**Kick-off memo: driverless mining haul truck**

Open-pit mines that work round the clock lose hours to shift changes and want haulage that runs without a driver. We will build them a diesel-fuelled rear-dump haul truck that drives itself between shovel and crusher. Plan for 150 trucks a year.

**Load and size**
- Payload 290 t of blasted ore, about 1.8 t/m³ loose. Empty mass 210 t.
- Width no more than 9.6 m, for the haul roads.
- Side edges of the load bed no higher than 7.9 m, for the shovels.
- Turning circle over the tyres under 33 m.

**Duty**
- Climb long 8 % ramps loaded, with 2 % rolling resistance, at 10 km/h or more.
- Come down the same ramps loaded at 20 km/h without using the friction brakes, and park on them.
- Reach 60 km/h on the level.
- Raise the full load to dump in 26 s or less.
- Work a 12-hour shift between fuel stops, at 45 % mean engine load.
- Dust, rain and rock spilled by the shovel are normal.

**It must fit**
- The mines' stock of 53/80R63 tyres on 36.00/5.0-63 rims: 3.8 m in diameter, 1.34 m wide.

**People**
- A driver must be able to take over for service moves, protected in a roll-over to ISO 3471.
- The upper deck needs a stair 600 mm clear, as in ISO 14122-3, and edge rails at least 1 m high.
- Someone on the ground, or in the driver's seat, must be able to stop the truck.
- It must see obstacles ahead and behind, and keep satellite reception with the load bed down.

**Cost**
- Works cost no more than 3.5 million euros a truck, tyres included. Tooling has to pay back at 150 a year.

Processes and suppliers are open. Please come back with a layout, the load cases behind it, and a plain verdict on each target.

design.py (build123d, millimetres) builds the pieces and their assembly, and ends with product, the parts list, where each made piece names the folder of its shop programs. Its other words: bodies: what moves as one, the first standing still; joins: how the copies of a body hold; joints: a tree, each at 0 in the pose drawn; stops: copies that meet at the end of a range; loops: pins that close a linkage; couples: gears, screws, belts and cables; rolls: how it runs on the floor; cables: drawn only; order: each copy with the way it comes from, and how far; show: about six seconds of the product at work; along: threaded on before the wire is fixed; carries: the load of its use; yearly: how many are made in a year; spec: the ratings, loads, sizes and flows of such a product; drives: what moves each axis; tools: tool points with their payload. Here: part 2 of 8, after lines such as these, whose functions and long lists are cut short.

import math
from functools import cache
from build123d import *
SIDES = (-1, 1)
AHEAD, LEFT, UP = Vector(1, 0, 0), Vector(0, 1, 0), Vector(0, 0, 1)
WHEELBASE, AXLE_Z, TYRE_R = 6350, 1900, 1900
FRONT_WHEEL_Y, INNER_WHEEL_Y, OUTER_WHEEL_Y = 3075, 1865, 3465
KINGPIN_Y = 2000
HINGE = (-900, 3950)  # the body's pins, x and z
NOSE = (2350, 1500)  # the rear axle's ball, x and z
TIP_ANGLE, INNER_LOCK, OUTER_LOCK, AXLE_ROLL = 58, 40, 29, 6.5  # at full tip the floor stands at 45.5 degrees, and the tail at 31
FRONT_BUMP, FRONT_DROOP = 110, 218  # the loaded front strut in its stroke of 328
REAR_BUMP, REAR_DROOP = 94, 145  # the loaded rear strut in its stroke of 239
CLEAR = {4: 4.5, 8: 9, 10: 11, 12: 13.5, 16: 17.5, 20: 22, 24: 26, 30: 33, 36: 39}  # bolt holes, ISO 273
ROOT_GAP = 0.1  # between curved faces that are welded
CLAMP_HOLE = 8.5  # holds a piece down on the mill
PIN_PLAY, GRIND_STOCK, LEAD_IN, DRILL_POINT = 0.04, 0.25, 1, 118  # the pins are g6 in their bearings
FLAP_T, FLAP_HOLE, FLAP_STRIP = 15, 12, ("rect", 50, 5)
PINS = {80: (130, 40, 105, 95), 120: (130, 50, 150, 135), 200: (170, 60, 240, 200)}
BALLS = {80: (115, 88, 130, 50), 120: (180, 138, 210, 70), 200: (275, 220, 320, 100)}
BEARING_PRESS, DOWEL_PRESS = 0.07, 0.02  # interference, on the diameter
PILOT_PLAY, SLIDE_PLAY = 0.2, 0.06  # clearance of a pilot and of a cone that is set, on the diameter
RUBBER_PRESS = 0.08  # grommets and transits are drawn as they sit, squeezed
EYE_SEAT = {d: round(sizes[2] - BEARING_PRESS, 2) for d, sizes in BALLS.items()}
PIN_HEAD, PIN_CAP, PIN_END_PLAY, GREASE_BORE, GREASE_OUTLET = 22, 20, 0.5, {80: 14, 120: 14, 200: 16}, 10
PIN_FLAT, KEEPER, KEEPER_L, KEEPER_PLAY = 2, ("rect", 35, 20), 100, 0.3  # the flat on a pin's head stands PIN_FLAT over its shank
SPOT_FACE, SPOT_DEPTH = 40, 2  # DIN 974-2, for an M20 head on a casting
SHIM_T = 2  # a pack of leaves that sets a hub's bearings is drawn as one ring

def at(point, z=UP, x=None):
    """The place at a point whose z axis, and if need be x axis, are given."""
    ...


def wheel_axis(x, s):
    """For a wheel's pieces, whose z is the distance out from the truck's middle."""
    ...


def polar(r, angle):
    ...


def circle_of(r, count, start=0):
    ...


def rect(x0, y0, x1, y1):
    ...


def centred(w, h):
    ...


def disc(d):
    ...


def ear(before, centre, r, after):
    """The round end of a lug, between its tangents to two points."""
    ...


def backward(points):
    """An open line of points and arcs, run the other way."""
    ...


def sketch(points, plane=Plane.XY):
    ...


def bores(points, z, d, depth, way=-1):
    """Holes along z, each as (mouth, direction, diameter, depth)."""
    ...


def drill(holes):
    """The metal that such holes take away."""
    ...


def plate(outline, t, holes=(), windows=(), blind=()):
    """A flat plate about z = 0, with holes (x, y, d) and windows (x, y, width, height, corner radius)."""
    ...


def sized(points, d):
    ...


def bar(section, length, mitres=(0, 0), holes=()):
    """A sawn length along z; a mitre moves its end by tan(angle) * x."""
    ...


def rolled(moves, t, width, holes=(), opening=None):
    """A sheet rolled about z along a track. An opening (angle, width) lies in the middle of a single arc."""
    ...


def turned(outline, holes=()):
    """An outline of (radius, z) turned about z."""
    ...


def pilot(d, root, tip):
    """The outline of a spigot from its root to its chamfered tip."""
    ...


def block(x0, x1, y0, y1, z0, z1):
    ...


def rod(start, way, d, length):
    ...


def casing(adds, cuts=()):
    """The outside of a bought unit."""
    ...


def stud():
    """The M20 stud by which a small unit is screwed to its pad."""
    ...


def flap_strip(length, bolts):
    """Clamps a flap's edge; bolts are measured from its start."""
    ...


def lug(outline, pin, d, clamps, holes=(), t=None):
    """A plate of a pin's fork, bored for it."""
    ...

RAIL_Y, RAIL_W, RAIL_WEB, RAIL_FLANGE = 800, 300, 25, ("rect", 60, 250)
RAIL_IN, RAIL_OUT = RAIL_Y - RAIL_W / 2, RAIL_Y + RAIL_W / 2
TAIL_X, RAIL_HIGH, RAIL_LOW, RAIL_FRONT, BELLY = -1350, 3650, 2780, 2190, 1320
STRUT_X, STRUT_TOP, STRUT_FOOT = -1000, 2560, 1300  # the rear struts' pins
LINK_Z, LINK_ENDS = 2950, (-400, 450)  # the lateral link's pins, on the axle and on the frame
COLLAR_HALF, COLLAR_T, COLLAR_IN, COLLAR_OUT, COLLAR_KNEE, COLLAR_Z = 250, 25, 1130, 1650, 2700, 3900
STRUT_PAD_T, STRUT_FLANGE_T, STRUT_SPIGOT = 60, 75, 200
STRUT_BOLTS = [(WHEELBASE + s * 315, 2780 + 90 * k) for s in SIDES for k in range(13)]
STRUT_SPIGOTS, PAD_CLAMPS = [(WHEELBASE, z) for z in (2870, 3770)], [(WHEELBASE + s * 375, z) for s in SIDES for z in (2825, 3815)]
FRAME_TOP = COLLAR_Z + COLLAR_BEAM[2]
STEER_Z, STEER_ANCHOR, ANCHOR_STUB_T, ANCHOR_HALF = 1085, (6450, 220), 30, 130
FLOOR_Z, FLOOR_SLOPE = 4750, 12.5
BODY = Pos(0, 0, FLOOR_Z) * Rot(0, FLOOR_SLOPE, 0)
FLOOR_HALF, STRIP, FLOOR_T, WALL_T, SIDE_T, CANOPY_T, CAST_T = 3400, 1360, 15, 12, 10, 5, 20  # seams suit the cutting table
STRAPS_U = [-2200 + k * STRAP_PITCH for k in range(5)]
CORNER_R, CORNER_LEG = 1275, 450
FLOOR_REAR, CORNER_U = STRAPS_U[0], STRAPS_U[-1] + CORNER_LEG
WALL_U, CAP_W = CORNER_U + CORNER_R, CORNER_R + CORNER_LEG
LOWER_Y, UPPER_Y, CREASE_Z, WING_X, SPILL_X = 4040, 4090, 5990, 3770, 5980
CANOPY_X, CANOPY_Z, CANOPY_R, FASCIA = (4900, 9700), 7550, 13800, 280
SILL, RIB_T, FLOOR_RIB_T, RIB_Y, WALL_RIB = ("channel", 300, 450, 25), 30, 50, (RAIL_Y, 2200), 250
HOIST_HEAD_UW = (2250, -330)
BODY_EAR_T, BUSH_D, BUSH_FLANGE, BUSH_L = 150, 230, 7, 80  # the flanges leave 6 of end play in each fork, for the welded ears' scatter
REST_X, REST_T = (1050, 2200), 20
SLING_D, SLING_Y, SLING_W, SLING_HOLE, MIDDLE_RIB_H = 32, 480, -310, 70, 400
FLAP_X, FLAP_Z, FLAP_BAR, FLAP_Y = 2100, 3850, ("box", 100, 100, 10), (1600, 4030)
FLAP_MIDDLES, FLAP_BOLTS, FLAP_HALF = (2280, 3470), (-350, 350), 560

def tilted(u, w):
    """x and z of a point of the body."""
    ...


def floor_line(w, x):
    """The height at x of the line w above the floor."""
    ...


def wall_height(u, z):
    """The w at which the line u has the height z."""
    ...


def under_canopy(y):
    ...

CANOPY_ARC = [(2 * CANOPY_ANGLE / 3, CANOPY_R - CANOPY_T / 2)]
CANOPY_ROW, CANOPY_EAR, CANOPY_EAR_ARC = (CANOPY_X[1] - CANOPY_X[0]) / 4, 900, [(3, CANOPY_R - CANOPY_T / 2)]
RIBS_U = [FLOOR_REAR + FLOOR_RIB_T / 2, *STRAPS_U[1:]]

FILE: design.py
def make_knee_rib():
    r = CORNER_R + ROOT_GAP
    return plate([(CORNER_U, -WALL_RIB), (WALL_U + WALL_RIB, CORNER_R, CORNER_R + WALL_RIB), (CORNER_U + r, CORNER_R), (CORNER_U, CORNER_R - r, -r)], RIB_T)


HAUNCH_W, HAUNCH_X, CANOPY_RIB_T = 2950, 6720, 15


def make_wall_rib():
    return plate(rect(WALL_U, CORNER_R, WALL_U + WALL_RIB, HAUNCH_W), RIB_T)


def rib_top(y):
    return under_canopy(y + CANOPY_RIB_T / 2)


def haunch(y):
    top = rib_top(y)
    outline = [tilted(WALL_U, HAUNCH_W), tilted(WALL_U + WALL_RIB, HAUNCH_W), (HAUNCH_X, top - WALL_RIB, -2600), (HAUNCH_X, top), tilted(WALL_U, wall_height(WALL_U, top))]
    return plate(outline, CANOPY_RIB_T)


def make_inner_haunch():
    return haunch(RIB_Y[0])


def make_outer_haunch():
    return haunch(RIB_Y[1])


def make_canopy_rib():
    return plate([(HAUNCH_X, -WALL_RIB), (CANOPY_X[1], -160), (CANOPY_X[1], 0), (HAUNCH_X, 0)], CANOPY_RIB_T)


def make_canopy_plate():
    return rolled(CANOPY_ARC, CANOPY_T, CANOPY_ROW)


def make_canopy_ear():
    return rolled(CANOPY_EAR_ARC, CANOPY_T, CANOPY_EAR)


def fascia(y0, y1):
    top, r = lambda y: under_canopy(y) + 20, CANOPY_R - CANOPY_T
    return plate([(y0, top(y0) - FASCIA - 20), (y1, top(y1) - FASCIA - 20, -r), (y1, top(y1)), (y0, top(y0), r)], SIDE_T)


def make_fascia_middle():
    return fascia(-STRIP, STRIP)


def make_fascia_end():
    return fascia(STRIP, UPPER_Y + SIDE_T)


NUMBER_T, NUMBER_PANEL_Y, NUMBER_MARGIN = 4, (2600, 4050), 30


def make_number_panel():
    """Follows the arch at each end of the fascia."""
    (y0, y1), r, high = NUMBER_PANEL_Y, CANOPY_R - CANOPY_T, FASCIA - 2 * NUMBER_MARGIN
    z0, z1 = [under_canopy(y) - NUMBER_MARGIN for y in NUMBER_PANEL_Y]
    return plate([(y0, z0 - high), (y1, z1 - high, -r), (y1, z1), (y0, z0, r)], NUMBER_T)


def make_hinge_ear():
    rear, front = [(x, floor_line(-SILL[2], x)) for x in (HINGE[0] - 330, HINGE[0] + 520)]
    clamps = [(x, floor_line(-SILL[2] - 70, x)) for x in (HINGE[0] - 240, HINGE[0] - 30, HINGE[0] + 180, HINGE[0] + 390)]
    return plate([front, rear, *ear(rear, HINGE, 210, front)], BODY_EAR_T, [(*HINGE, BUSH_D), *sized(clamps, CLAMP_HOLE)])


def make_hoist_head_lug():
    rear, front = (STRAPS_U[3] + FLOOR_RIB_T / 2, -150), (STRAPS_U[4] - FLOOR_RIB_T / 2, -300)
    outline = [(front[0], 0), (rear[0], 0), rear, *ear(rear, HOIST_HEAD_UW, PINS[120][3], front), front]
    return lug(outline, HOIST_HEAD_UW, 120, [(HOIST_HEAD_UW[0] + u, -80) for u in (-550, -250, 50, 320)])


def make_rest_cheek():
    return plate([*[(x, RAIL_HIGH + 2 * REST_T) for x in REST_X], *[(x, floor_line(-SILL[2], x)) for x in REST_X[::-1]]], RIB_T)


def make_rest_plate():
    return plate(rect(REST_X[0] - 20, RAIL_IN + 10, REST_X[1] + 20, RAIL_OUT - 10), REST_T)


def make_flap_post():
    return bar(FLAP_BAR, floor_line(0, FLAP_X) - FLAP_Z - FLAP_BAR[2] / 2, (0, -FLOOR_SLOPE))


def make_flap_bar():
    return bar(FLAP_BAR, FLAP_Y[1] - FLAP_Y[0], holes=[((FLAP_BAR[1] / 2, 0, middle + y - FLAP_Y[0]), -AHEAD, 10, FLAP_BAR[3]) for middle in FLAP_MIDDLES for y in FLAP_BOLTS])


def make_fender():
    return plate(rect(FLAP_X - 600, 2900, FLAP_X - FLAP_BAR[1] / 2, FLAP_Y[1]), 10)


def make_prop_lug():
    """A pair takes a shackle or a prop's pin under the tail."""
    return plate([(-900, -FLOOR_T), (-880, -400), (-500, -420), (-350, -FLOOR_T)], RIB_T, [(-680, -290, 70)])


def make_body_pad():
    return plate(rect(REST_X[0], RAIL_IN + 20, REST_X[1], RAIL_OUT - 20), REST_T)


BUSH_OUTLINE = [(100.1, 0), (135, 0), (135, BUSH_FLANGE), (BUSH_D / 2 + 0.03, BUSH_FLANGE), (BUSH_D / 2 + 0.03, BUSH_L - 3), (BUSH_D / 2 - 1, BUSH_L), (100.1, BUSH_L)]


def make_hinge_bush():
    return turned(BUSH_OUTLINE)


REAR_FLAP_AT = [at((FLAP_X + FLAP_BAR[1] / 2, s * y, FLAP_Z), AHEAD) for s in SIDES for y in FLAP_MIDDLES]


def make_rear_flap():
    return plate(rect(-FLAP_HALF, -950, FLAP_HALF, 40), FLAP_T, [(y, 0, FLAP_HOLE) for y in FLAP_BOLTS])


def make_rear_flap_strip():
    start = FLAP_MIDDLES[0] - FLAP_HALF
    return flap_strip(FLAP_MIDDLES[1] + FLAP_HALF - start, [middle + y - start for middle in FLAP_MIDDLES for y in FLAP_BOLTS])


# ================================================================ Wheels
# Tyre 53/80R63 on a five-piece rim 36.00/5.0-63 (T&RA): bead seat 1600, 914 between flanges 127 high.
BEAD_R, BEAD_HALF, FLANGE_R, RIM_BORE_R, RIM_HALF, DISC_T = 800, 457, 927, 750, 555, 50
TYRE_HALF, LUGS, TREAD = 670, 52, 85
FRONT_DISC, INNER_DISC, OUTER_DISC = 3200, 2350, 2940  # the faces of the hubs that the discs sit on
FRONT_WHEEL_BOLTS, INNER_WHEEL_BOLTS, OUTER_WHEEL_BOLTS = circle_of(630, 48), circle_of(702, 36), circle_of(618, 36)


def both_halves(half):
    """An outline of (radius, z) from one half of it, which starts and ends at z = 0."""
    return half + backward([(p[0], -p[1], *[-r for r in p[2:]]) for p in half])[1:-1]


@cache
def make_tyre():
    """The sidewall is a row of conical bands"""
    outside = [(TYRE_R, 0), (TYRE_R, 152), (TYRE_R - 60, 152), (TYRE_R - 60, 188), (TYRE_R - 5, 188), (TYRE_R - 5, 500), (TYRE_R - 60, 622), (TYRE_R - 190, 622)]
    wall = [(1500, TYRE_HALF), (1290, TYRE_HALF), (1110, 622), (FLANGE_R + 15, 530), (FLANGE_R - 40, BEAD_HALF), (BEAD_R, BEAD_HALF)]
    wall += [(BEAD_R, 330), (1050, 330), (1050, 500), (1690, 500), (1690, 0)]
    with BuildPart() as part:
        revolve(sketch(both_halves(outside + wall), Plane.XZ), Axis.Z)
        groove = sketch([(-14, 200), (26, 200), (75, 700), (-10, 700)], Plane.YZ.offset(TYRE_R + 20))
        shoulder = sketch(rect(-10, 590, 75, 700), Plane.YZ.offset(TYRE_R - TREAD + 1))
        slot = extrude(groove, amount=TREAD + 20, dir=-AHEAD, mode=Mode.PRIVATE) + extrude(shoulder, amount=95, dir=-AHEAD, mode=Mode.PRIVATE)
        add([Rot(0, 0, 360 / LUGS * (k + turn / 2)) * Rot(180 * turn, 0, 0) * slot for k in range(LUGS) for turn in (0, 1)], mode=Mode.SUBTRACT)
    return part.part


def rim(disc_z, disc_bore, bolts):
    """Base, flanges, bead seat band and lock ring as they sit together, with the disc that is welded in."""
    flange = [(BEAD_R, BEAD_HALF), (FLANGE_R - 41, BEAD_HALF), (FLANGE_R + 13, 531), (FLANGE_R + 13, 565), (FLANGE_R - 20, 565), (FLANGE_R - 60, 505), (835, 505)]
    ring = [(835, 545), (800, 545), (797, 525), (790, 525), (787, RIM_HALF), (RIM_BORE_R, RIM_HALF)]
    back = [(RIM_BORE_R, -RIM_HALF), (BEAD_R + 20, -RIM_HALF), *[(r, -z) for r, z in flange[::-1]]]
    web = [(RIM_BORE_R, disc_z + DISC_T), (disc_bore / 2, disc_z + DISC_T), (disc_bore / 2, disc_z), (RIM_BORE_R, disc_z)]
    return turned(flange + ring + web + back, bores(bolts, disc_z + DISC_T, CLEAR[30], DISC_T))


# ================================================================ Pins and their bearings
def pin_length(d):
    return PINS[d][0] + 2 * PINS[d][1] + PIN_END_PLAY


def grease_ways(d):
    """In from a pin's head, and out at the middle of its fork."""
    middle = PINS[d][0] / 2 + PINS[d][1]
    return [((0, 0, -PIN_HEAD), UP, GREASE_BORE[d], PIN_HEAD + middle + 8), ((d / 2 + 1, 0, middle), -AHEAD, GREASE_OUTLET, d / 2 - 2)]


def pin(d):
    """Its head lies under z = 0, with a grinding relief beside it, and a flat by which the keeper stops it from turning."""
    r, head, end = (d - PIN_PLAY) / 2, PINS[d][2] / 2, pin_length(d)
    outline = [(0, -PIN_HEAD), (head - 2, -PIN_HEAD), (head, 2 - PIN_HEAD), (head, 0), (r - 0.2, 0), (r - 1, 0.8, -0.8), (r - 1, 2), (r, 6), (r, end - 3), (r - 2, end), (0, end)]
    with BuildPart() as part:
        add(turned(outline, bores([(0, 0)], end, 20, 40) + grease_ways(d)))
        add(block(-head, -d / 2 - PIN_FLAT, -head, head, -PIN_HEAD, 0), mode=Mode.SUBTRACT)
    return part.part


def make_pin_keeper():
    return bar(KEEPER, KEEPER_L)


def pin_cap(d):
    return plate(disc(PINS[d][2]), PIN_CAP, [(0, 0, CLEAR[20])])


def pin_place(joint, d):
    return joint * Pos(0, 0, -PINS[d][0] / 2 - PINS[d][1])


def cap_place(joint, d, above=PIN_CAP / 2):
    return pin_place(joint, d) * Pos(0, 0, pin_length(d) + above)


def keeper_place(joint, d):
    return pin_place(joint, d) * at((-d / 2 - PIN_FLAT - KEEPER_PLAY - KEEPER[1] / 2, -KEEPER_L / 2, -KEEPER[2] / 2), LEFT)


@cache
def make_ball(d, gap=None):
    """The inner ring of a spherical bearing, as one with the two spacer sleeves that fill the fork"""
    r, sleeve, half = BALLS[d][0] / 2, BALLS[d][1] / 2, (gap or PINS[d][0]) / 2 - 0.1
    z = math.sqrt(r * r - sleeve * sleeve)
    return turned([(d / 2, -half), (sleeve, -half), (sleeve, -z), (sleeve, z, r), (sleeve, half), (d / 2, half)])


@cache
def make_socket(d, outside=None):
    """Its outer ring, or an eye of that outside diameter with the ring in it."""
    r, out, half = BALLS[d][0] / 2 + 0.1, (outside or BALLS[d][2]) / 2, BALLS[d][3] / 2
    mouth = math.sqrt(r * r - half * half)
    return turned([(out, -half), (out, half), (mouth, half), (mouth, -half, -r)])


def cylinder_eye(d, z, way, neck):
    """An eye at height z, with its pin along y and its neck toward way."""
    r, half = PINS[d][3] - 8, BALLS[d][3] / 2
    return [at((0, 0, z), LEFT) * make_socket(d, 2 * r), block(-0.6 * r, 0.6 * r, -half + 1, half - 1, *sorted((z + way * 0.78 * r, z + way * (neck + 1))))]


def link_eye(d, tail, wide):
    """A link's end, with the seat of a spherical bearing."""
    r, ends = BALLS[d][2] / 2 + EYE_WEB[d], [(tail, wide / 2), (tail, -wide / 2)]
    clamps = [(tail - x, s * (wide / 2 - 20)) for x in (25, tail - r - 5) for s in SIDES]
    return plate([ends[1], ends[0], *ear(ends[0], (0, 0), r, ends[1])], LINK_T[d], [(0, 0, EYE_SEAT[d]), *sized(clamps, CLAMP_HOLE)])


LINK_T, EYE_WEB = {80: 50, 120: 80}, {80: 30, 120: 55}

# ================================================================ Rear axle
AXLE_R, AXLE_T, AXLE_HALF, AXLE_RING_T = 700, 40, 920, 80
AXLE_ARC, DUCT_OPENING, HATCH_OPENING = [(119.99, AXLE_R - AXLE_T / 2)], (34, 920), (46, 600)
DUCT_ANGLE, HATCH_ANGLE, TERMINAL_ANGLE, LOOM_ANGLE = 62, 182, 62, 77  # up from straight ahead
COOLING_HOSE, COOLING_HOSE_Y = 355, 190  # one for each wheel motor; they enter side by side, between the nose and the link's lugs
POWER_CABLE, CABLES_Y, CABLE_END_Y, SPEED_CABLE_Y, PARK_HOSE_Y = 45, 410, 200, 300, 165
CABLE_ANGLES = [TERMINAL_ANGLE + 6 * k for k in (-1, 0, 1)]
HATCH_T, HATCH_W = 10, 760
HATCH_ARC = [(60, AXLE_R + 0.05 + HATCH_T / 2)]
HATCH_BOLTS = [(a, y) for a in (-18, 0, 18) for y in (-340, 340)]
MOTOR_FRAME_BOLTS, AXLE_BORE, PILOT_L, MOTOR_SEAT = circle_of(635, 48, 3.75), 1110, 50, 984
RING_CLAMPS = circle_of(700, 4, 45)
AXLE = at((0, 0, AXLE_Z), -LEFT)
NOSE_L = math.hypot(NOSE[0], NOSE[1] - AXLE_Z)
NOSE_FRAME = Pos(0, 0, AXLE_Z) * Rot(0, math.degrees(math.atan2(AXLE_Z - NOSE[1], NOSE[0])), 0)
NOSE_ROOT, NOSE_END, NOSE_PLATE_T, NOSE_WIDE, NOSE_EYE_R = (math.sqrt((AXLE_R + ROOT_GAP) ** 2 - 540**2), 540), (1950, 200), 25, (745, 245), 240
NOSE_SLOPE = Vector(NOSE_END[0] - NOSE_ROOT[0], 0, NOSE_END[1] - NOSE_ROOT[1])
NOSE_RING, NOSE_SCREWS, NOSE_SCREW, SUNK_HEAD = (280, 380, 10), circle_of(175, 18, 10), (12, 35), 26.9  # ring: bore, outside, thickness; ISO 10642 screws


def round_axle(angle, moves):
    """For a rolled plate whose middle lies at that angle round the axle."""
    return AXLE * Rot(0, 0, angle + 90 - moves[0][0] / 2) * Pos(0, -moves[0][1], 0)


def hatch_holes(moves, d):
    middle, r = moves[0][0] / 2 - 90, moves[0][1]
    return [(Vector(0, r, y) + Vector(polar(r + 25, middle + a)), -Vector(polar(1, middle + a)), d, 50) for a, y in HATCH_BOLTS]


def make_axle_bottom_shell():
    return rolled(AXLE_ARC, AXLE_T, 2 * AXLE_HALF)


def make_axle_rear_shell():
    return rolled(AXLE_ARC, AXLE_T, 2 * AXLE_HALF, hatch_holes(AXLE_ARC, 16), HATCH_OPENING)


def make_axle_top_shell():
    return rolled(AXLE_ARC, AXLE_T, 2 * AXLE_HALF, opening=DUCT_OPENING)


def make_axle_ring():
    return plate(disc(1460), AXLE_RING_T, [(0, 0, AXLE_BORE), *sized(MOTOR_FRAME_BOLTS, 36), *sized(RING_CLAMPS, CLAMP_HOLE)])


def make_nose_deck():
    run = NOSE_SLOPE.length + NOSE_PLATE_T * NOSE_SLOPE.Z / NOSE_SLOPE.X
    return plate([(0, -NOSE_WIDE[0]), (run, -NOSE_WIDE[1]), (run, NOSE_WIDE[1]), (0, NOSE_WIDE[0])], NOSE_PLATE_T)


def make_nose_cheek():
    """Stands between the decks, and is scribed to the axle's shell."""
    (x0, z0), (x1, z1) = NOSE_ROOT, NOSE_END
    return plate([(x1, -z1), (x1, z1), (x0, z0), (x0, -z0, -AXLE_R - ROOT_GAP)], 40)


def make_nose_end():
    return plate(centred(520, 500), 50)


def make_nose_eye():
    back, half = NOSE_END[0] + 50 - NOSE_L, BALLS[200][3] / 2
    ends, taps = [(back, NOSE_EYE_R), (back, -NOSE_EYE_R)], [hole for s in SIDES for hole in bores(NOSE_SCREWS, s * half, NOSE_SCREW[0], 32, -s)]
    return plate([*ends, *ear(ends[1], (0, 0), NOSE_EYE_R, ends[0])], 2 * half, [(0, 0, EYE_SEAT[200]), *sized([(x, s * 170) for x in (back + 50, -170) for s in SIDES], CLAMP_HOLE)], blind=taps)


EYE_GUSSET_T, EYE_GUSSET_Z, EYE_GUSSET_TIP = 40, 195, 130  # in line with the nose's decks; the tips stay outside the frame's lugs


def make_eye_gusset():
    """Stays the nose eye against the axle's side load."""
    root, tip, face = NOSE_END[0] + 50, NOSE_L - EYE_GUSSET_TIP, BALLS[200][3] / 2
    return plate([(root, face), (tip, face), (tip, face + 10), (root, NOSE_WIDE[1])], EYE_GUSSET_T)


def make_nose_ring():
    """One on each face of the eye holds the bearing's outer ring against the axle's side load."""
    bore, outside, t = NOSE_RING
    with BuildPart() as part:
        add(plate(disc(outside), t, [(0, 0, bore)]))
        with Locations(*[(x, y, t / 2) for x, y in NOSE_SCREWS]):
            CounterSinkHole(CLEAR[NOSE_SCREW[0]] / 2, SUNK_HEAD / 2, counter_sink_angle=90)
    return part.part


def make_nose_screw():
    d, length = NOSE_SCREW
    with BuildPart() as part:
        revolve(sketch([(0, -length), (d / 2, -length), (d / 2, (d - SUNK_HEAD) / 2), (SUNK_HEAD / 2, 0), (0, 0)], Plane.XZ), Axis.Z)
        with BuildSketch():
            RegularPolygon(4, 6, major_radius=False)
        extrude(amount=-4.5, mode=Mode.SUBTRACT)
    return part.part


NOSE_RING_AT = [NOSE_FRAME * at((NOSE_L, s * (BALLS[200][3] + NOSE_RING[2]) / 2, 0), LEFT * s) for s in SIDES]


SADDLE, SADDLE_TAIL, LUG_TOE = (155, 275), 45, 10  # the angles of its toes, and the heights of its tail and toes over the shell


def make_strut_foot_lug():
    """A saddle round the shell, whose tail runs up between the shell and the strut."""
    r, pin, (high, low) = AXLE_R + ROOT_GAP, (STRUT_X, STRUT_FOOT - AXLE_Z), SADDLE
    tail, throat, heel = r + SADDLE_TAIL, (-900, -445), polar(r + 170, 252)
    back = [polar(r + LUG_TOE, high), polar(tail, high + 14), (-tail, 0, tail), (-810, -370, -1000), (*throat, -130)]
    outline = [polar(r, low), (*polar(r, high), -r), *back, *ear(throat, pin, PINS[120][3], heel), heel, polar(r + LUG_TOE, low)]
    return lug(outline, pin, 120, [polar(r + 60, a) for a in (211, 221, 231, 241)])


SLING_ANGLE, SLING_LUG_T, SLING_SLACK = 204, 40, 30
SLING_PIN = polar(AXLE_R + 90, SLING_ANGLE)
RAISED_BODY = Pos(HINGE[0], 0, HINGE[1]) * Rot(0, -TIP_ANGLE, 0) * Pos(-HINGE[0], 0, -HINGE[1]) * BODY
SLING_L = ((RAISED_BODY * Pos(RIBS_U[0], 0, SLING_W)).position - (AXLE * Pos(SLING_PIN)).position).length + SLING_SLACK  # from pin to pin


def make_sling_lug():
    """Takes the pin of a sling that holds the raised body for service; the sling runs inboard of the strut."""
    r = AXLE_R + ROOT_GAP
    high, low = [polar(r, SLING_ANGLE + s * 12) for s in SIDES]
    return plate([low, (*high, -r), *ear(high, SLING_PIN, 80, low)], SLING_LUG_T, [(*SLING_PIN, SLING_HOLE)])


def make_link_axle_lug():
    """Runs past the duct's opening, and tapers to a toe beside each end ring."""
    foot, pin = AXLE_Z + math.sqrt((AXLE_R + ROOT_GAP) ** 2 - (PINS[120][0] / 2) ** 2), (LINK_ENDS[0], LINK_Z)
    toe, knee, heel = AXLE_HALF - 60, (100, foot + 130), (-600, foot + 60)
    outline = [(-toe, foot), (toe, foot), (toe, foot + LUG_TOE), knee, *ear(knee, pin, PINS[120][3], heel), heel, (-toe, foot + LUG_TOE)]
    return lug(outline, pin, 120, [(y, foot + 70) for y in (-480, -400, -320, -240)])


def make_axle_hatch():
    return rolled(HATCH_ARC, HATCH_T, HATCH_W, hatch_holes(HATCH_ARC, CLEAR[16]))


def make_axle_transit():
    """Shuts the axle's opening round the cables, so that the cooling air has to pass the motors."""
    (start, end), low = [way * DUCT_OPENING[0] / 2 for way in SIDES], AXLE_R - AXLE_T
    outline = [polar(AXLE_R, start), (*polar(AXLE_R, end), AXLE_R), polar(low, end), (*polar(low, start), -low)]
    lines = [(DUCT_ANGLE, COOLING_HOSE_Y, COOLING_HOSE), *[(angle, CABLES_Y, POWER_CABLE) for angle in CABLE_ANGLES], (LOOM_ANGLE, SPEED_CABLE_Y, 6), (LOOM_ANGLE, CABLES_Y, 14)]
    ways = [(Vector(*polar(AXLE_R - 100, angle - DUCT_ANGLE), z), polar(1, angle - DUCT_ANGLE), d, 200) for angle, y, d in lines for z in (-y, y)]
    return plate(outline, DUCT_OPENING[1] + RUBBER_PRESS, blind=ways)


# ---- Wheel motors; z is the distance out from the truck's middle but for the cover
REAR = [wheel_axis(0, s) for s in SIDES]
MOTOR_FLANGE_Z, MOTOR_FLANGE_T, BELL_L, SHOULDER_T = AXLE_HALF + AXLE_RING_T, 80, 500, 150
BELL, BELL_ARC, VENT, VENT_Z, VENT_ANGLES = ("rect", 60, BELL_L), [(179.99, 540)], 90, 1405, range(-75, 285, 30)
REAR_SPINDLE, REAR_SPINDLE_Z = ("tube", 750, 80), MOTOR_FLANGE_Z + MOTOR_FLANGE_T + BELL_L + SHOULDER_T
# Taper roller bearings: bore, outside diameter, width in all, width of the cup
REAR_BEARING, FRONT_BEARING = (749.3, 990.6, 160, 123), (519.1, 736.6, 141, 110)
REAR_HUB = (2017, OUTER_DISC)
REAR_CONES = (REAR_HUB[0] - REAR_BEARING[2] + REAR_BEARING[3], REAR_HUB[1] + REAR_BEARING[2] - REAR_BEARING[3])

BRAKE_SETBACK = 10  # of a brake's outer face from the inner cone
MOTOR_BOLTS, REAR_BRAKE_BOLTS, REAR_DRIVE_PINS = circle_of(522, 6, 30), circle_of(645, 30, 6), circle_of(548, 24, 7.5)
MOTOR_FOOT, MOTOR_FOOT_T, PILOT_CLAMPS = MOTOR_FLANGE_Z - PILOT_L, 40, circle_of(522, 6)
HOSE_R, HOSE_HOLE, HOSE_ANGLES = 640, 50, (36, 48, 60)  # the brake's hoses pass the shoulder between its bolts
DRIVE_PIN, DRIVE_PIN_L, DRIVE_PIN_PLAY = 25, 50, 0.15
BRAKE_PIN, REAR_REGISTER, REGISTER_L, ROTOR_LIP = 36, 1174, 20, 12  # a hub's ground register centres its brake's rotor, whose pins lie in ISO 273 holes
RING_FLANGE_T, DOWEL_L = 50, 90
RING_BOLTS, RING_PINS, COVER_BOLTS = circle_of(556, 12), [*circle_of(556, 12, 10), *circle_of(556, 12, 20)], circle_of(505, 8)
# Each wheel end has a level plug and, further out, a drain plug; with both at the bottom, the first stands at the oil's level
GEAR_PLUG, GEAR_DRAIN, HUB_PLUG, HUB_DRAIN, OIL_WAY = polar(300, 105), polar(556, 105), (0, 150), (0, 428), 22
CARRIER_BOLTS = [polar(337, 60 + 120 * k + a) for k in range(3) for a in (-12, 12)]
CARRIER_PINS = [polar(337, 120 * k + a) for k in range(3) for a in (*range(-40, 41, 10), 60)]
# The two planetary stages: module, teeth of sun, planet and ring, and where the teeth lie
FAST, SLOW = (7, 23, 55, 133, 3470, 3630), (10, 23, 34, 91, 3040, 3340)
FAST_STEP, SLOW_STEP = 1 + FAST[3] / FAST[1], 1 + SLOW[3] / SLOW[1]
REDUCTION = FAST_STEP * SLOW_STEP - 1  # 32.62
GEAR_END, COVER_END, CHEEK, GEAR_PLAY, PLANET_PIN = 3720, 3910, 40, 0.5, 130
COVER_SEAT, GEAR_PLUG_SEAT = GEAR_END + 30 - SPOT_DEPTH, COVER_END - SPOT_DEPTH
COVER_SEATS = [(COVER_BOLTS, COVER_SEAT), ([GEAR_PLUG], GEAR_PLUG_SEAT)]
MOTOR_Z, MOTOR_R, ROTOR_R, SHAFT_R, SHAFT_END, SUN_SHAFT_R = (330, 1570), 490, 320, 90, 240, 55
PARK_DISC, PARK_DISC_T, PARK_BOLTS, CALIPER_BOLTS = 620, 25, circle_of(125, 12, 15), [polar(430, a) for a in (165, 195)]
PARK_BORE, PARK_CLAMPS = 120, circle_of(180, 4)
PARK_FLANGE_R, PARK_FLANGE_T, SPEED_SENSOR = 160, 50, (370, 0)
END_SHIELD, TONE_Z, TONE_T, TONE_R, TONE_TEETH, SENSOR_GAP = 90, MOTOR_Z[0] + 94, 12, (355, 385), 60, 1.5


def make_motor_frame_flange():
    return plate(disc(1400), MOTOR_FLANGE_T, [(0, 0, 2 * MOTOR_R + 20), *sized(MOTOR_FRAME_BOLTS, CLEAR[36])])


def make_motor_frame_pilot():
    """Centres the wheel motor in the axle ring and takes its shear; its bore centres the motor."""
    half, inside = PILOT_L / 2, MOTOR_SEAT / 2
    outline = [(inside, half), (inside, LEAD_IN - half), (inside + LEAD_IN, -half), *pilot(AXLE_BORE - PILOT_PLAY, half, -half)[::-1]]
    return turned(outline, bores(MOTOR_BOLTS, -half, 24, PILOT_L, 1) + bores(PILOT_CLAMPS, -half, CLAMP_HOLE, PILOT_L, 1))


def make_motor_frame_bell():
    """The motor's cooling air leaves by its holes."""
    r, z = BELL_ARC[0][1], VENT_Z - MOTOR_FLANGE_Z - MOTOR_FLANGE_T - BELL_L / 2
    return rolled(BELL_ARC, *BELL[1:], [(Vector(0, r, z) + Vector(polar(r + 40, a)), -Vector(polar(1, a)), VENT, 80) for a in VENT_ANGLES[:6]])


def make_motor_frame_shoulder():
    """It is bored for the spindle, which passes through it and is welded on both faces."""
    hoses = sized([polar(HOSE_R, s * a) for s in SIDES for a in HOSE_ANGLES], HOSE_HOLE)
    return plate(disc(1400), SHOULDER_T, [(0, 0, REAR_SPINDLE[1] + 2 * ROOT_GAP), *hoses, *sized(circle_of(440, 4, 45), CLAMP_HOLE)], blind=bores(REAR_BRAKE_BOLTS, SHOULDER_T / 2, 36, 75))


def spindle_steps(bearing, cones, brake):
    """The ground outline: a tight seat for the brake and the inner cone, and a sliding one for the outer cone. The cones' chamfers lead them on."""
    tight, easy, step, end = (bearing[0] + BEARING_PRESS) / 2, (bearing[0] - SLIDE_PLAY) / 2, cones[0] + bearing[2], cones[1] - SHIM_T
    return [(tight, brake), (tight, step), (easy, step), (easy, end)]


def spindle(section, steps, start, holes):
    """An oversize tube, milled round and ground in steps."""
    r, inside = section[1] / 2, section[1] / 2 - section[2]
    return turned([(inside, start), (r, start), (r, steps[0][1]), *steps, (inside, steps[-1][1])], holes)


REAR_STEPS = spindle_steps(REAR_BEARING, REAR_CONES, REAR_SPINDLE_Z + 20)


def make_rear_spindle():
    end = REAR_CONES[1] - SHIM_T
    return spindle(REAR_SPINDLE, REAR_STEPS, REAR_SPINDLE_Z - SHOULDER_T, bores(CARRIER_BOLTS, end, 30, 65) + bores(CARRIER_PINS, end, DRIVE_PIN, DRIVE_PIN_L + 5))


def raceway(bearing, z):
    """The radius of the cup's track, z from the cone's back."""
    return bearing[1] / 2 - 0.06 * (bearing[1] - bearing[0]) - 0.2 * (z - bearing[2] + bearing[3])


@cache
def make_cone(bearing):
    """The inner ring with its rollers; its back lies on z = 0."""
    bore, wide, front, rib = bearing[0] / 2, bearing[2], bearing[2] - bearing[3], (0.6 * bearing[0] + 0.4 * bearing[1]) / 2
    rollers = [(rib, front), (raceway(bearing, front) - 0.05, front), (raceway(bearing, wide - 8) - 0.05, wide - 8), (bore + 18, wide - 8)]
    return turned([(bore, 3), (bore + 3, 0), (rib, 0), *rollers, (bore + 18, wide - 3), (bore + 3, wide - 3), (bore, wide - 6)])


@cache
def make_cup(bearing):
    front, back, r = bearing[2] - bearing[3], bearing[2], bearing[1] / 2
    return turned([(raceway(bearing, front), front), (r, front), (r, back - 3), (r - 3, back), (raceway(bearing, back), back)])


def bearing_places(axes, cones):
    return [p * at((0, 0, z), UP * way) for p in axes for z, way in zip(cones, (1, -1))]


def disc_pack(start, drum, r, count=5):
    """The edge of a wet brake's plates: from the drum out to r and back, count times."""
    return [p for k in range(count) for p in ((drum, start + 40 * k), (r, start + 40 * k), (r, start + 40 * k + 16), (drum, start + 40 * k + 16))]


def brake_housing(bore, r, drum, start, cone, bolts):
    """A wet multi-disc brake's housing, with its fixed plates; the spindle centres it, and its sleeve backs the inner cone."""
    end, pack, seat = cone - BRAKE_SETBACK, start + 50, (bore + PILOT_PLAY) / 2
    room = [(drum + 1, end), *[(x + 1, z + (1 if k % 4 in (0, 1) else -1)) for k, (x, z) in enumerate(disc_pack(pack, drum, r - 95)[::-1])], (drum + 1, pack - 10), (drum - 41, pack - 10)]
    outline = [(seat + 25, start), (r, start), (r, end - 15), (r - 15, end), *room, (drum - 41, end), (seat + 30, end), (seat + 30, cone), (seat, cone), (seat, start + 25)]
    return turned(outline, bores(bolts, start, CLEAR[36], end - start, 1))


def drive_pins(points, z, d, length, way=1):
    """Their tapered tips find the holes."""
    one = turned([(0, 0), (d / 2, 0), (d / 2, length - 8), (d / 2 - 3, length), (0, length)])
    return [at((x, y, z), UP * way) * one for x, y in points]


def brake_rotor(r, drum, start, hub, pins, register):
    """Its turning plates on their drum, with the face seal and the pins that the hub drives. Its lip is pressed over the hub's register once the pins have entered."""
    pack, seat, out, rim = start + 50, (register - BEARING_PRESS) / 2, register / 2 + ROTOR_LIP, hub + REGISTER_L - 2
    flange = [(drum, hub - 24), (out, hub - 24), (out, rim), (seat + LEAD_IN, rim), (seat, rim - LEAD_IN), (seat, hub), (drum - 40, hub)]
    with BuildPart() as part:
        revolve(sketch([(drum - 40, pack - 9), (drum, pack - 9), *disc_pack(pack, drum, r - 95), *flange], Plane.XZ), Axis.Z)
        add(drive_pins(pins, hub, BRAKE_PIN, DRIVE_PIN_L - 5))
    return part.part


def make_rear_brake_housing():
    return brake_housing(REAR_BEARING[0], 700, 545, REAR_SPINDLE_Z, REAR_CONES[0], REAR_BRAKE_BOLTS)


def make_rear_brake_rotor():
    return brake_rotor(700, 545, REAR_SPINDLE_Z, REAR_HUB[0], REAR_DRIVE_PINS, REAR_REGISTER)


def hub_bore(bearing, ends, stock, room, taper=1):
    """A hub's inside from its outer end down: seat, shoulder, cored room, shoulder, seat. The room's lower end tapers, so that the wall feeds the shoulder under it."""
    seat, lip = (bearing[1] - BEARING_PRESS) / 2 - stock, bearing[1] / 2 - 0.1 * (bearing[1] - bearing[0]) - 8
    low, high = ends[0] + bearing[3] - stock, ends[1] - bearing[3] + stock
    step, above, below = room - lip, high - stock - 30, low + stock + 30
    return [(seat, ends[1] + stock), (seat, high), (lip, high), (lip, above), (room, above - step), (room, below + taper * step), (lip, below), (lip, low), (seat, low), (seat, ends[0] - stock)]


def rear_hub_outline(stock=0):
    low, high = REAR_HUB[0] - stock, REAR_HUB[1] + stock
    face = INNER_DISC + min(stock, GRIND_STOCK)
    outside = [(590, low), (596, INNER_DISC - 140), (650, INNER_DISC - 80), (740, INNER_DISC - 80), (738, face), (663, face), (652, high)]
    return outside + hub_bore(REAR_BEARING, REAR_HUB, stock, 540, taper=1.8)


def oil_way(mouth, z, r, floor):
    """Drilled aslant from a hub's outer end, past the cup's seat, to the floor of its room at radius r and height floor."""
    start = Vector(*mouth, z)
    way = Vector(mouth).normalized() * r + UP * floor - start
    return [(start - way.normalized() * 4, way.normalized(), OIL_WAY, way.length + 4)]


REAR_OIL_WAY = oil_way(GEAR_DRAIN, OUTER_DISC, 530, 2705)


def wheel_hub(outline, low, register, pins, holes):
    """Its inner end, at low, has the register and the drilled pin holes for the brake's rotor."""
    r = CLEAR[BRAKE_PIN] / 2
    pin_hole = turned([(0, 0), (r, 0), (r, DRIVE_PIN_L), (0, DRIVE_PIN_L + r / math.tan(math.radians(DRILL_POINT / 2)))])
    step = [(register / 2, low), (register / 2 + ROTOR_LIP, low), (register / 2 + ROTOR_LIP, low + REGISTER_L), (register / 2, low + REGISTER_L)]
    with BuildPart() as part:
        revolve(sketch(outline, Plane.XZ), Axis.Z)
        revolve(sketch(step, Plane.XZ), Axis.Z, mode=Mode.SUBTRACT)
        add([*drill(holes), *[Pos(x, y, low) * pin_hole for x, y in pins]], mode=Mode.SUBTRACT)
    return part.part


def make_rear_hub():
    holes = bores(INNER_WHEEL_BOLTS, INNER_DISC, 30, 80) + bores(OUTER_WHEEL_BOLTS, OUTER_DISC, 30, 65) + bores(RING_BOLTS, OUTER_DISC, 24, 50)
    dowels = bores(RING_PINS, OUTER_DISC, DRIVE_PIN, DRIVE_PIN_L + 5)
    return wheel_hub(rear_hub_outline(), REAR_HUB[0], REAR_REGISTER, REAR_DRIVE_PINS, holes + dowels + REAR_OIL_WAY)


def shim(section, bearing, holes):
    return plate(disc(bearing[0] - 4), SHIM_T, [(0, 0, section[1] - 2 * section[2]), *holes])


def make_rear_shim():
    return shim(REAR_SPINDLE, REAR_BEARING, [*sized(CARRIER_BOLTS, CLEAR[30]), *sized(CARRIER_PINS, DRIVE_PIN + 1)])


def teeth(module, count, start=0, inner=False):
    """The outline of a gear, or of the room in a ring gear; a tooth of the outline is centred on start."""
    pitch, thin = module * count / 2, (0.5 if inner else -0.5) / (module * count / 2)
    base, involute = pitch * math.cos(math.radians(20)), lambda a: math.tan(a) - a
    half = lambda r: math.degrees(math.pi / 2 / count + thin + involute(math.radians(20)) - involute(math.acos(min(base / r, 1))))
    radii = [pitch + module * f for f in ((-0.9, 0, 1.25) if inner else (-1.25, -0.5, 0.25, 1))]
    return [polar(r, start + 360 * k / count + way * half(r)) for k in range(count) for way in SIDES for r in radii[::-way]]


def toothed(stage, which, start=0):
    """The teeth of a stage's sun (1), planet (2) or ring (3), as a solid."""
    return extrude(sketch(teeth(stage[0], stage[which], start, which == 3), Plane.XY.offset(stage[4])), amount=stage[5] - stage[4], dir=UP)


def orbit(stage):
    return stage[0] * (stage[1] + stage[2]) / 2


def planet_places(stage):
    """Each planet is turned so that it meets the sun, whose first tooth points along x."""
    return [Pos(polar(orbit(stage), a)) * Rot(0, 0, a + 180 + (180 + a * stage[1]) / stage[2]) for a in (0, 120, 240)]


def planet(stage):
    with BuildPart() as part:
        add(toothed(stage, 2))
        add(rod((0, 0, stage[4]), UP, PLANET_PIN + 0.2, stage[5] - stage[4]), mode=Mode.SUBTRACT)
    return part.part


def planet_pins(stage):
    return [rod((x, y, stage[4] - 10), UP, PLANET_PIN, stage[5] - stage[4] + 20) for x, y in circle_of(orbit(stage), 3)]


GEARS = "two-stage planetary wheel reducer 32.62 : 1, 920 kN m"
CARRIER_TOP = SLOW[5] + GEAR_PLAY + CHEEK


def make_fixed_carrier():
    """Its pins take the reaction torque into the spindle, and its face holds the outer cone against the shim."""
    low, r = REAR_CONES[1], 415
    post = sketch([polar(170, -8), polar(r - 5, -22), (*polar(r - 5, 22), r - 5), polar(170, 8)], Plane.XY.offset(low + 10))
    with BuildPart() as part:
        add([rod((0, 0, low), UP, 2 * r, SLOW[4] - GEAR_PLAY - low), rod((0, 0, CARRIER_TOP - CHEEK), UP, 2 * r, CHEEK), *planet_pins(SLOW)])
        for k in range(3):
            extrude(post.rotate(Axis.Z, 60 + 120 * k), amount=CARRIER_TOP - low - 20, dir=UP)
        add(drive_pins(CARRIER_PINS, low, DRIVE_PIN - DRIVE_PIN_PLAY, DRIVE_PIN_L - 5, -1))
        add(drill(bores([(0, 0)], CARRIER_TOP, 190.2, CARRIER_TOP - low) + bores(CARRIER_BOLTS, CARRIER_TOP, CLEAR[30], CARRIER_TOP - low)), mode=Mode.SUBTRACT)
    return part.part


def make_slow_planet():
    return planet(SLOW)


def make_turning_carrier():
    """Carries the fast planets, and is the slow stage's sun; the sun shaft floats in its bore."""
    arms = [p for a in (0, 120, 240) for p in (polar(130, a - 60), *ear(polar(130, a - 60), polar(orbit(FAST), a), 95, polar(130, a + 60)))]
    low = FAST[4] - GEAR_PLAY - CHEEK
    with BuildPart() as part:
        add([toothed(SLOW, 1), rod((0, 0, SLOW[4] - 50), UP, 190, low - SLOW[4] + 60), *planet_pins(FAST)])
        for z in (low, FAST[5] + GEAR_PLAY):
            extrude(sketch(arms, Plane.XY.offset(z)), amount=CHEEK, dir=UP)
        add(rod((0, 0, SLOW[4] - 50), UP, 2 * SUN_SHAFT_R + 4, 800), mode=Mode.SUBTRACT)
    return part.part


def make_fast_planet():
    return planet(FAST)


SPLINE, SPLINE_L = teeth(5, 19), 150


def make_sun_shaft():
    with BuildPart() as part:
        add([toothed(FAST, 1), rod((0, 0, MOTOR_Z[1]), UP, 2 * SUN_SHAFT_R, FAST[5] + CHEEK - MOTOR_Z[1])])
        extrude(sketch(SPLINE, Plane.XY.offset(MOTOR_Z[1])), amount=SPLINE_L, dir=-UP)
    return part.part


def make_ring_gear():
    """It drives the hub by dowels, whose holes are reamed through both at assembly; its flange centres the outer wheel, and drains both the gears' room and the hub's."""
    low, top = OUTER_DISC, OUTER_DISC + RING_FLANGE_T
    inside = [(485, GEAR_END), (485, FAST[5]), (400, FAST[5]), (400, FAST[4]), (485, FAST[4]), (485, SLOW[5]), (400, SLOW[5]), (400, SLOW[4]), (485, SLOW[4]), (485, low)]
    with BuildPart() as part:
        revolve(sketch([(580, low), (580, top), (528, top), (528, GEAR_END), *inside], Plane.XZ), Axis.Z)
        add([toothed(stage, 3, (1 - stage[2] % 2) * 180 / stage[3]) for stage in (SLOW, FAST)], mode=Mode.SUBTRACT)
        add(drill(bores(RING_BOLTS, top, CLEAR[24], RING_FLANGE_T) + bores(RING_PINS, top, DRIVE_PIN, RING_FLANGE_T) + bores(COVER_BOLTS, GEAR_END, 20, 45)), mode=Mode.SUBTRACT)
        add(drill([*bores([GEAR_DRAIN], top, 20, RING_FLANGE_T), ((*GEAR_DRAIN, low + 14), -Vector(GEAR_DRAIN), 16, 80)]), mode=Mode.SUBTRACT)
    return part.part


def make_dowel():
    """ISO 8735, 25 m6 x 90. Its top lies on z = 0, and has the hole by which it is pulled."""
    return turned([(0, 0), *pilot(DRIVE_PIN + DOWEL_PRESS, 0, -DOWEL_L), (0, -DOWEL_L)], bores([(0, 0)], 0, 14, 30))


def cap_outline(start, end, flange, r, crown, ceiling, stock=0):
    """A cast cover: flange, conical wall, and a flat crown with a round edge. The ceiling's radius keeps the wall thick enough to feed the crown."""
    low = start - stock
    outside = [(flange, low), (flange - 1, start + 30), (r, start + 30), (crown + 30, end - 30), (crown, end, 34), (0, end)]
    return [(r - 24, low), *outside, (0, end - 24), (ceiling, end - 24), (r - 24, start + 5)]


def spot_faces(*groups):
    """Under the heads of bolts and plugs; each group is (points, height of the seat)."""
    return [hole for points, z in groups for hole in bores(points, z, SPOT_FACE, 2 * SPOT_DEPTH, 1)]


def gear_cover_outline(stock=0):
    return cap_outline(GEAR_END, COVER_END, 575, 472, 425, 427, stock)


def make_gear_cover():
    return turned(gear_cover_outline(), bores(COVER_BOLTS, GEAR_END + 30, CLEAR[20], 30) + bores([GEAR_PLUG], COVER_END, 20, 24) + spot_faces(*COVER_SEATS))


MOTOR = "three-phase induction traction motor 950 kW, 1800 V, 28 kN m, 3100 rpm, with bearings"
SPEED_SENSOR_AT = [p * at((*SPEED_SENSOR, MOTOR_Z[0]), -UP) for p in REAR]


def make_motor_stator():
    (low, high), seat, inner = MOTOR_Z, SHAFT_R + 0.1, END_SHIELD
    flange = [(MOTOR_R, MOTOR_FOOT - MOTOR_FOOT_T), (550, MOTOR_FOOT - MOTOR_FOOT_T), (550, MOTOR_FOOT), *pilot(MOTOR_SEAT - PILOT_PLAY, MOTOR_FOOT, MOTOR_FOOT + 40), (MOTOR_R, MOTOR_FOOT + 40)]
    outside = [(seat, low), (MOTOR_R, low), *flange, (MOTOR_R, high), (seat, high)]
    inside = [(seat, high - inner), (440, high - inner), (440, high - 240), (ROTOR_R + 2, high - 240), (ROTOR_R + 2, low + 240), (440, low + 240), (440, low + inner), (seat, low + inner)]
    boxes = [Rot(0, 0, s * TERMINAL_ANGLE) * block(370, 470, -90, 90, 165, low + 5) for s in SIDES]  # terminals, for either hand
    vents = bores(circle_of(260, 6, 30), low, 130, inner, 1) + [((*polar(400, a), VENT_Z), polar(1, a), VENT, 100) for a in VENT_ANGLES]
    holes = bores(MOTOR_BOLTS, MOTOR_FOOT, CLEAR[24], MOTOR_FOOT_T) + bores(CALIPER_BOLTS, low, 30, 50, 1) + bores([SPEED_SENSOR], low, 20, 30, 1) + bores([SPEED_SENSOR], low, 17, inner, 1)
    return casing([turned(outside + inside), *boxes], drill(holes + vents))


def make_motor_rotor():
    """Its spigot centres the parking disc, and its toothed ring passes the speed sensor."""
    (low, high), (root, tip), pitch = MOTOR_Z, TONE_R, 360 / TONE_TEETH
    half = lambda z, way: [(SHAFT_R, z + way * (END_SHIELD + 0.3)), (SHAFT_R + 30, z + way * (END_SHIELD + 0.3)), (SHAFT_R + 30, z + way * 200), (ROTOR_R, z + way * 200)]
    spigot = pilot(PARK_BORE - 0.05, SHAFT_END, SHAFT_END - PARK_DISC_T + 3)[::-1]
    flange = [(PARK_FLANGE_R, SHAFT_END), (PARK_FLANGE_R, SHAFT_END + PARK_FLANGE_T), (SHAFT_R, SHAFT_END + PARK_FLANGE_T)]
    tone = [polar(r, pitch * (k + f)) for k in range(TONE_TEETH) for r, f in ((root, -0.25), (tip, -0.25), (tip, 0.25), (root, 0.25))]
    with BuildPart() as part:
        revolve(sketch([(0, spigot[0][1]), *spigot, *flange, *half(low, 1), *half(high, -1)[::-1], (SHAFT_R, high), (0, high)], Plane.XZ), Axis.Z)
        add(Pos(0, 0, TONE_Z + TONE_T / 2) * plate(tone, TONE_T, sized(circle_of(235, 6), 190)))
        extrude(sketch(SPLINE, Plane.XY.offset(high)), amount=SPLINE_L + 10, dir=-UP, mode=Mode.SUBTRACT)
        add(drill(bores(PARK_BOLTS, SHAFT_END, 24, PARK_FLANGE_T, 1)), mode=Mode.SUBTRACT)
    return part.part


def make_speed_sensor():
    """Its nose reaches through the end shield to the toothed ring."""
    return casing([stud(), rod((0, 0, 0), UP, 34, 40), rod((0, 0, 0), -UP, 16, TONE_Z - MOTOR_Z[0] - SENSOR_GAP)])


def make_park_disc():
    return plate(disc(PARK_DISC), PARK_DISC_T, [(0, 0, PARK_BORE), *sized(PARK_BOLTS, CLEAR[24]), *sized(PARK_CLAMPS, CLAMP_HOLE)])


def make_park_caliper():
    jaws = [block(-375, -215, -130, 130, 130, MOTOR_Z[0] - 20), block(-460, -330, -150, 150, MOTOR_Z[0] - 30, MOTOR_Z[0]), rod((-270, 0, 70), UP, 130, 70)]
    return casing(jaws, [block(-PARK_DISC / 2 - 8, 0, -200, 200, SHAFT_END - PARK_DISC_T - 0.5, SHAFT_END + 0.5), *drill(bores(CALIPER_BOLTS, MOTOR_Z[0], CLEAR[30], 30))])


INNER_WHEEL, OUTER_WHEEL, FRONT_WHEEL = [f"tyre 53/80R63 on its five-piece {which} rim 36.00/5.0-63" for which in ("inner", "outer", "front")]


def make_inner_rim():
    return rim(INNER_DISC - INNER_WHEEL_Y, 1326.4, INNER_WHEEL_BOLTS)


def make_outer_rim():
    return rim(OUTER_DISC - OUTER_WHEEL_Y, 1160.4, OUTER_WHEEL_BOLTS)


# ---- Rear suspension
NOSE_JOINT = at((NOSE[0], 0, NOSE[1]), LEFT)
STRUT_TOPS, STRUT_FEET = [[at((STRUT_X, s * RAIL_Y, z), LEFT * s) for s in SIDES] for z in (STRUT_TOP, STRUT_FOOT)]
LINK_JOINTS = [at((0, y, LINK_Z), AHEAD) for y in LINK_ENDS]
REAR_STRUT, REAR_STRUT_AT = "nitrogen-over-oil rear strut 300 x 239, spherical eyes, with pressure sensor", [Pos(STRUT_X, s * RAIL_Y, 0) for s in SIDES]
PISTON_L, SEAL_PLAY = 100, 0.1


def strut_bore(rod_r, gland, piston, droop, bump, top):
    """A strut's inside, from its top down: gas room, the piston's stroke between two shoulders, and the gland."""
    bore, low, high = rod_r + 20 + SEAL_PLAY, piston - droop, piston + PISTON_L + bump
    return [(0, top), (rod_r - 20, top), (rod_r - 20, high), (bore, high), (bore, low), (rod_r + SEAL_PLAY, low), (rod_r + SEAL_PLAY, gland)]


def strut_piston(rod_r, piston, floor):
    return [(rod_r, piston), (rod_r + 20, piston), (rod_r + 20, piston + PISTON_L), (rod_r - 55, piston + PISTON_L), (rod_r - 55, floor), (0, floor)]


def strut_head(neck):
    """The upper eye thins toward its rim, so that it leans in its fork until the struts reach their shoulders."""
    r, seat, half, thin = PINS[120][3] - 8, BALLS[120][2] / 2, BALLS[120][3] / 2, 22
    rim = turned([(seat, -half), (r, -thin), (r, thin), (seat, half)])
    web = block(-r, r, -thin, thin, STRUT_TOP - neck - 1, STRUT_TOP) - rod((0, -half, STRUT_TOP), LEFT, 2 * seat, 2 * half)
    return [at((0, 0, STRUT_TOP), LEFT) * part for part in (make_socket(120), rim)] + [web]


def make_rear_strut_housing():
    top, gland = STRUT_TOP - 210, STRUT_FOOT + 380
    tube = turned([(210, gland), (210, gland + 80), (200, gland + 90), (200, top - 40), (130, top), (0, top), *strut_bore(150, gland, gland + 340, REAR_DROOP, REAR_BUMP, top - 70)])
    return casing([tube, *strut_head(210)])


def make_rear_strut_rod():
    low = STRUT_FOOT + 230
    return casing([turned([(0, low), (100, low), (150, low + 40), *strut_piston(150, STRUT_FOOT + 720, low + 90)]), *cylinder_eye(120, STRUT_FOOT, 1, 230)])


LINK_TAIL, LINK_BAR = 220, ("rect", 80, 160)


def make_link_bar():
    return bar(LINK_BAR, LINK_ENDS[1] - LINK_ENDS[0] - 2 * LINK_TAIL)


def make_link_eye():
    return link_eye(120, LINK_TAIL, LINK_BAR[2])


# ================================================================ Front corners but for the wheels and hubs
FRONT = [wheel_axis(WHEELBASE, s) for s in SIDES]
KINGPINS = [at((WHEELBASE, s * KINGPIN_Y, 0), UP, AHEAD * s) for s in SIDES]  # y points outward
KNUCKLE_R, KNUCKLE_SEAT, KNUCKLE_TOP = 270, 100, 2250  # the boss round the strut's rod, and the length of its two seats
ARM_T, ARM_SPACER = PINS[80][1], ("rect", 450, 450)
KNUCKLE_LOW, KNUCKLE_FACE = STEER_Z + PINS[80][0] / 2 + ARM_T, KINGPIN_Y + KNUCKLE_R + 5
ROD_R, ROD_FLANGE_T, ROD_TIP, ROD_BOLTS = 190, 60, 200, circle_of(232, 4, 45)
FRONT_GLAND, FRONT_PISTON = 2680, 3600
ARM_BOLTS = [p for s in SIDES for k in SIDES for p in ((s * 55, k * 175), (s * 175, k * 55))]
ARM_FIT, ARM_FIT_DEEP, ARM_BOLT_L = 38, 30, 300  # DIN 609: the fitted shanks reach into the knuckle, and carry the steering torque
ARM_CLAMPS = sized([(205, -205), (205, 205)], CLAMP_HOLE)
TIE_PIN, STEER_PIN = (-900, -300), (-520, 0)  # from the left kingpin; they give the outer wheel 29 degrees to the inner one's 40
BRAKE_PLATE_T, FRONT_BRAKE_R, FRONT_DRUM, FRONT_REGISTER = 60, 620, 425, 914
FRONT_BRAKE_Z, FRONT_BRAKE_BOLTS = KNUCKLE_FACE + BRAKE_PLATE_T, circle_of(570, 30, 6)
FRONT_SPINDLE, FRONT_HUB, FRONT_DRIVE_PINS = ("tube", 520, 100), (2662, FRONT_DISC + DISC_T), circle_of(420, 24, 7.5)
FRONT_CONES = (FRONT_HUB[0] - FRONT_BEARING[2] + FRONT_BEARING[3], FRONT_HUB[1] + FRONT_BEARING[2] - FRONT_BEARING[3])
FRONT_STEPS = spindle_steps(FRONT_BEARING, FRONT_CONES, FRONT_BRAKE_Z + 150)
RETAINER_T, RETAINER_BOLTS, HUB_CAP_BOLTS, HUB_CAP_END = 40, circle_of(210, 12), circle_of(428, 8, 22.5), 3500
HUB_CAP_SEAT, HUB_PLUG_SEAT = FRONT_HUB[1] + 30 - SPOT_DEPTH, HUB_CAP_END - SPOT_DEPTH
HUB_CAP_SEATS = [([*HUB_CAP_BOLTS, HUB_DRAIN], HUB_CAP_SEAT), ([HUB_PLUG], HUB_PLUG_SEAT)]
FRONT_STRUT = "nitrogen-over-oil front strut 380 x 328, flange mounted, with pressure sensor"


def make_front_strut_housing():
    top, back = FRAME_TOP - 80, COLLAR_OUT + STRUT_PAD_T - KINGPIN_Y
    tube = turned([(0, FRONT_GLAND), (272, FRONT_GLAND), (272, FRONT_GLAND + 80), (260, FRONT_GLAND + 95), (260, top - 120), (272, top - 105), (272, top - 30), (200, top), (0, top)])
    flange = [block(-400, 400, back, back + STRUT_FLANGE_T, 2730, 3910), block(-200, 200, back + 10, -130, 2790, 3850)]
    spigots = [at((0, back, z), -LEFT) * turned([(0, 0), *pilot(STRUT_SPIGOT - PILOT_PLAY, 0, STRUT_PAD_T - 5), (0, STRUT_PAD_T - 5)]) for x, z in STRUT_SPIGOTS]
    room = turned([*strut_bore(ROD_R, FRONT_GLAND, FRONT_PISTON, FRONT_DROOP, FRONT_BUMP, top - 90), (0, FRONT_GLAND)])
    return casing([tube, *flange, *spigots], [room, *[rod((x - WHEELBASE, back, z), LEFT, CLEAR[36], STRUT_FLANGE_T) for x, z in STRUT_BOLTS]])


def make_front_strut_rod():
    z, top, tip, neck = KNUCKLE_TOP, KNUCKLE_TOP + ROD_FLANGE_T, (ROD_TIP + BEARING_PRESS) / 2, ROD_R + BEARING_PRESS / 2
    spigot = [(0, KNUCKLE_LOW + 10), (tip - 5, KNUCKLE_LOW + 10), (tip, KNUCKLE_LOW + 20), (tip, KNUCKLE_LOW + KNUCKLE_SEAT + 20), (neck, z - KNUCKLE_SEAT - 30), (neck, z)]
    foot = [*spigot, (268, z), (268, top), (ROD_R, top)]
    return turned(foot + strut_piston(ROD_R, FRONT_PISTON, z + 150), bores(ROD_BOLTS, top, CLEAR[30], ROD_FLANGE_T))
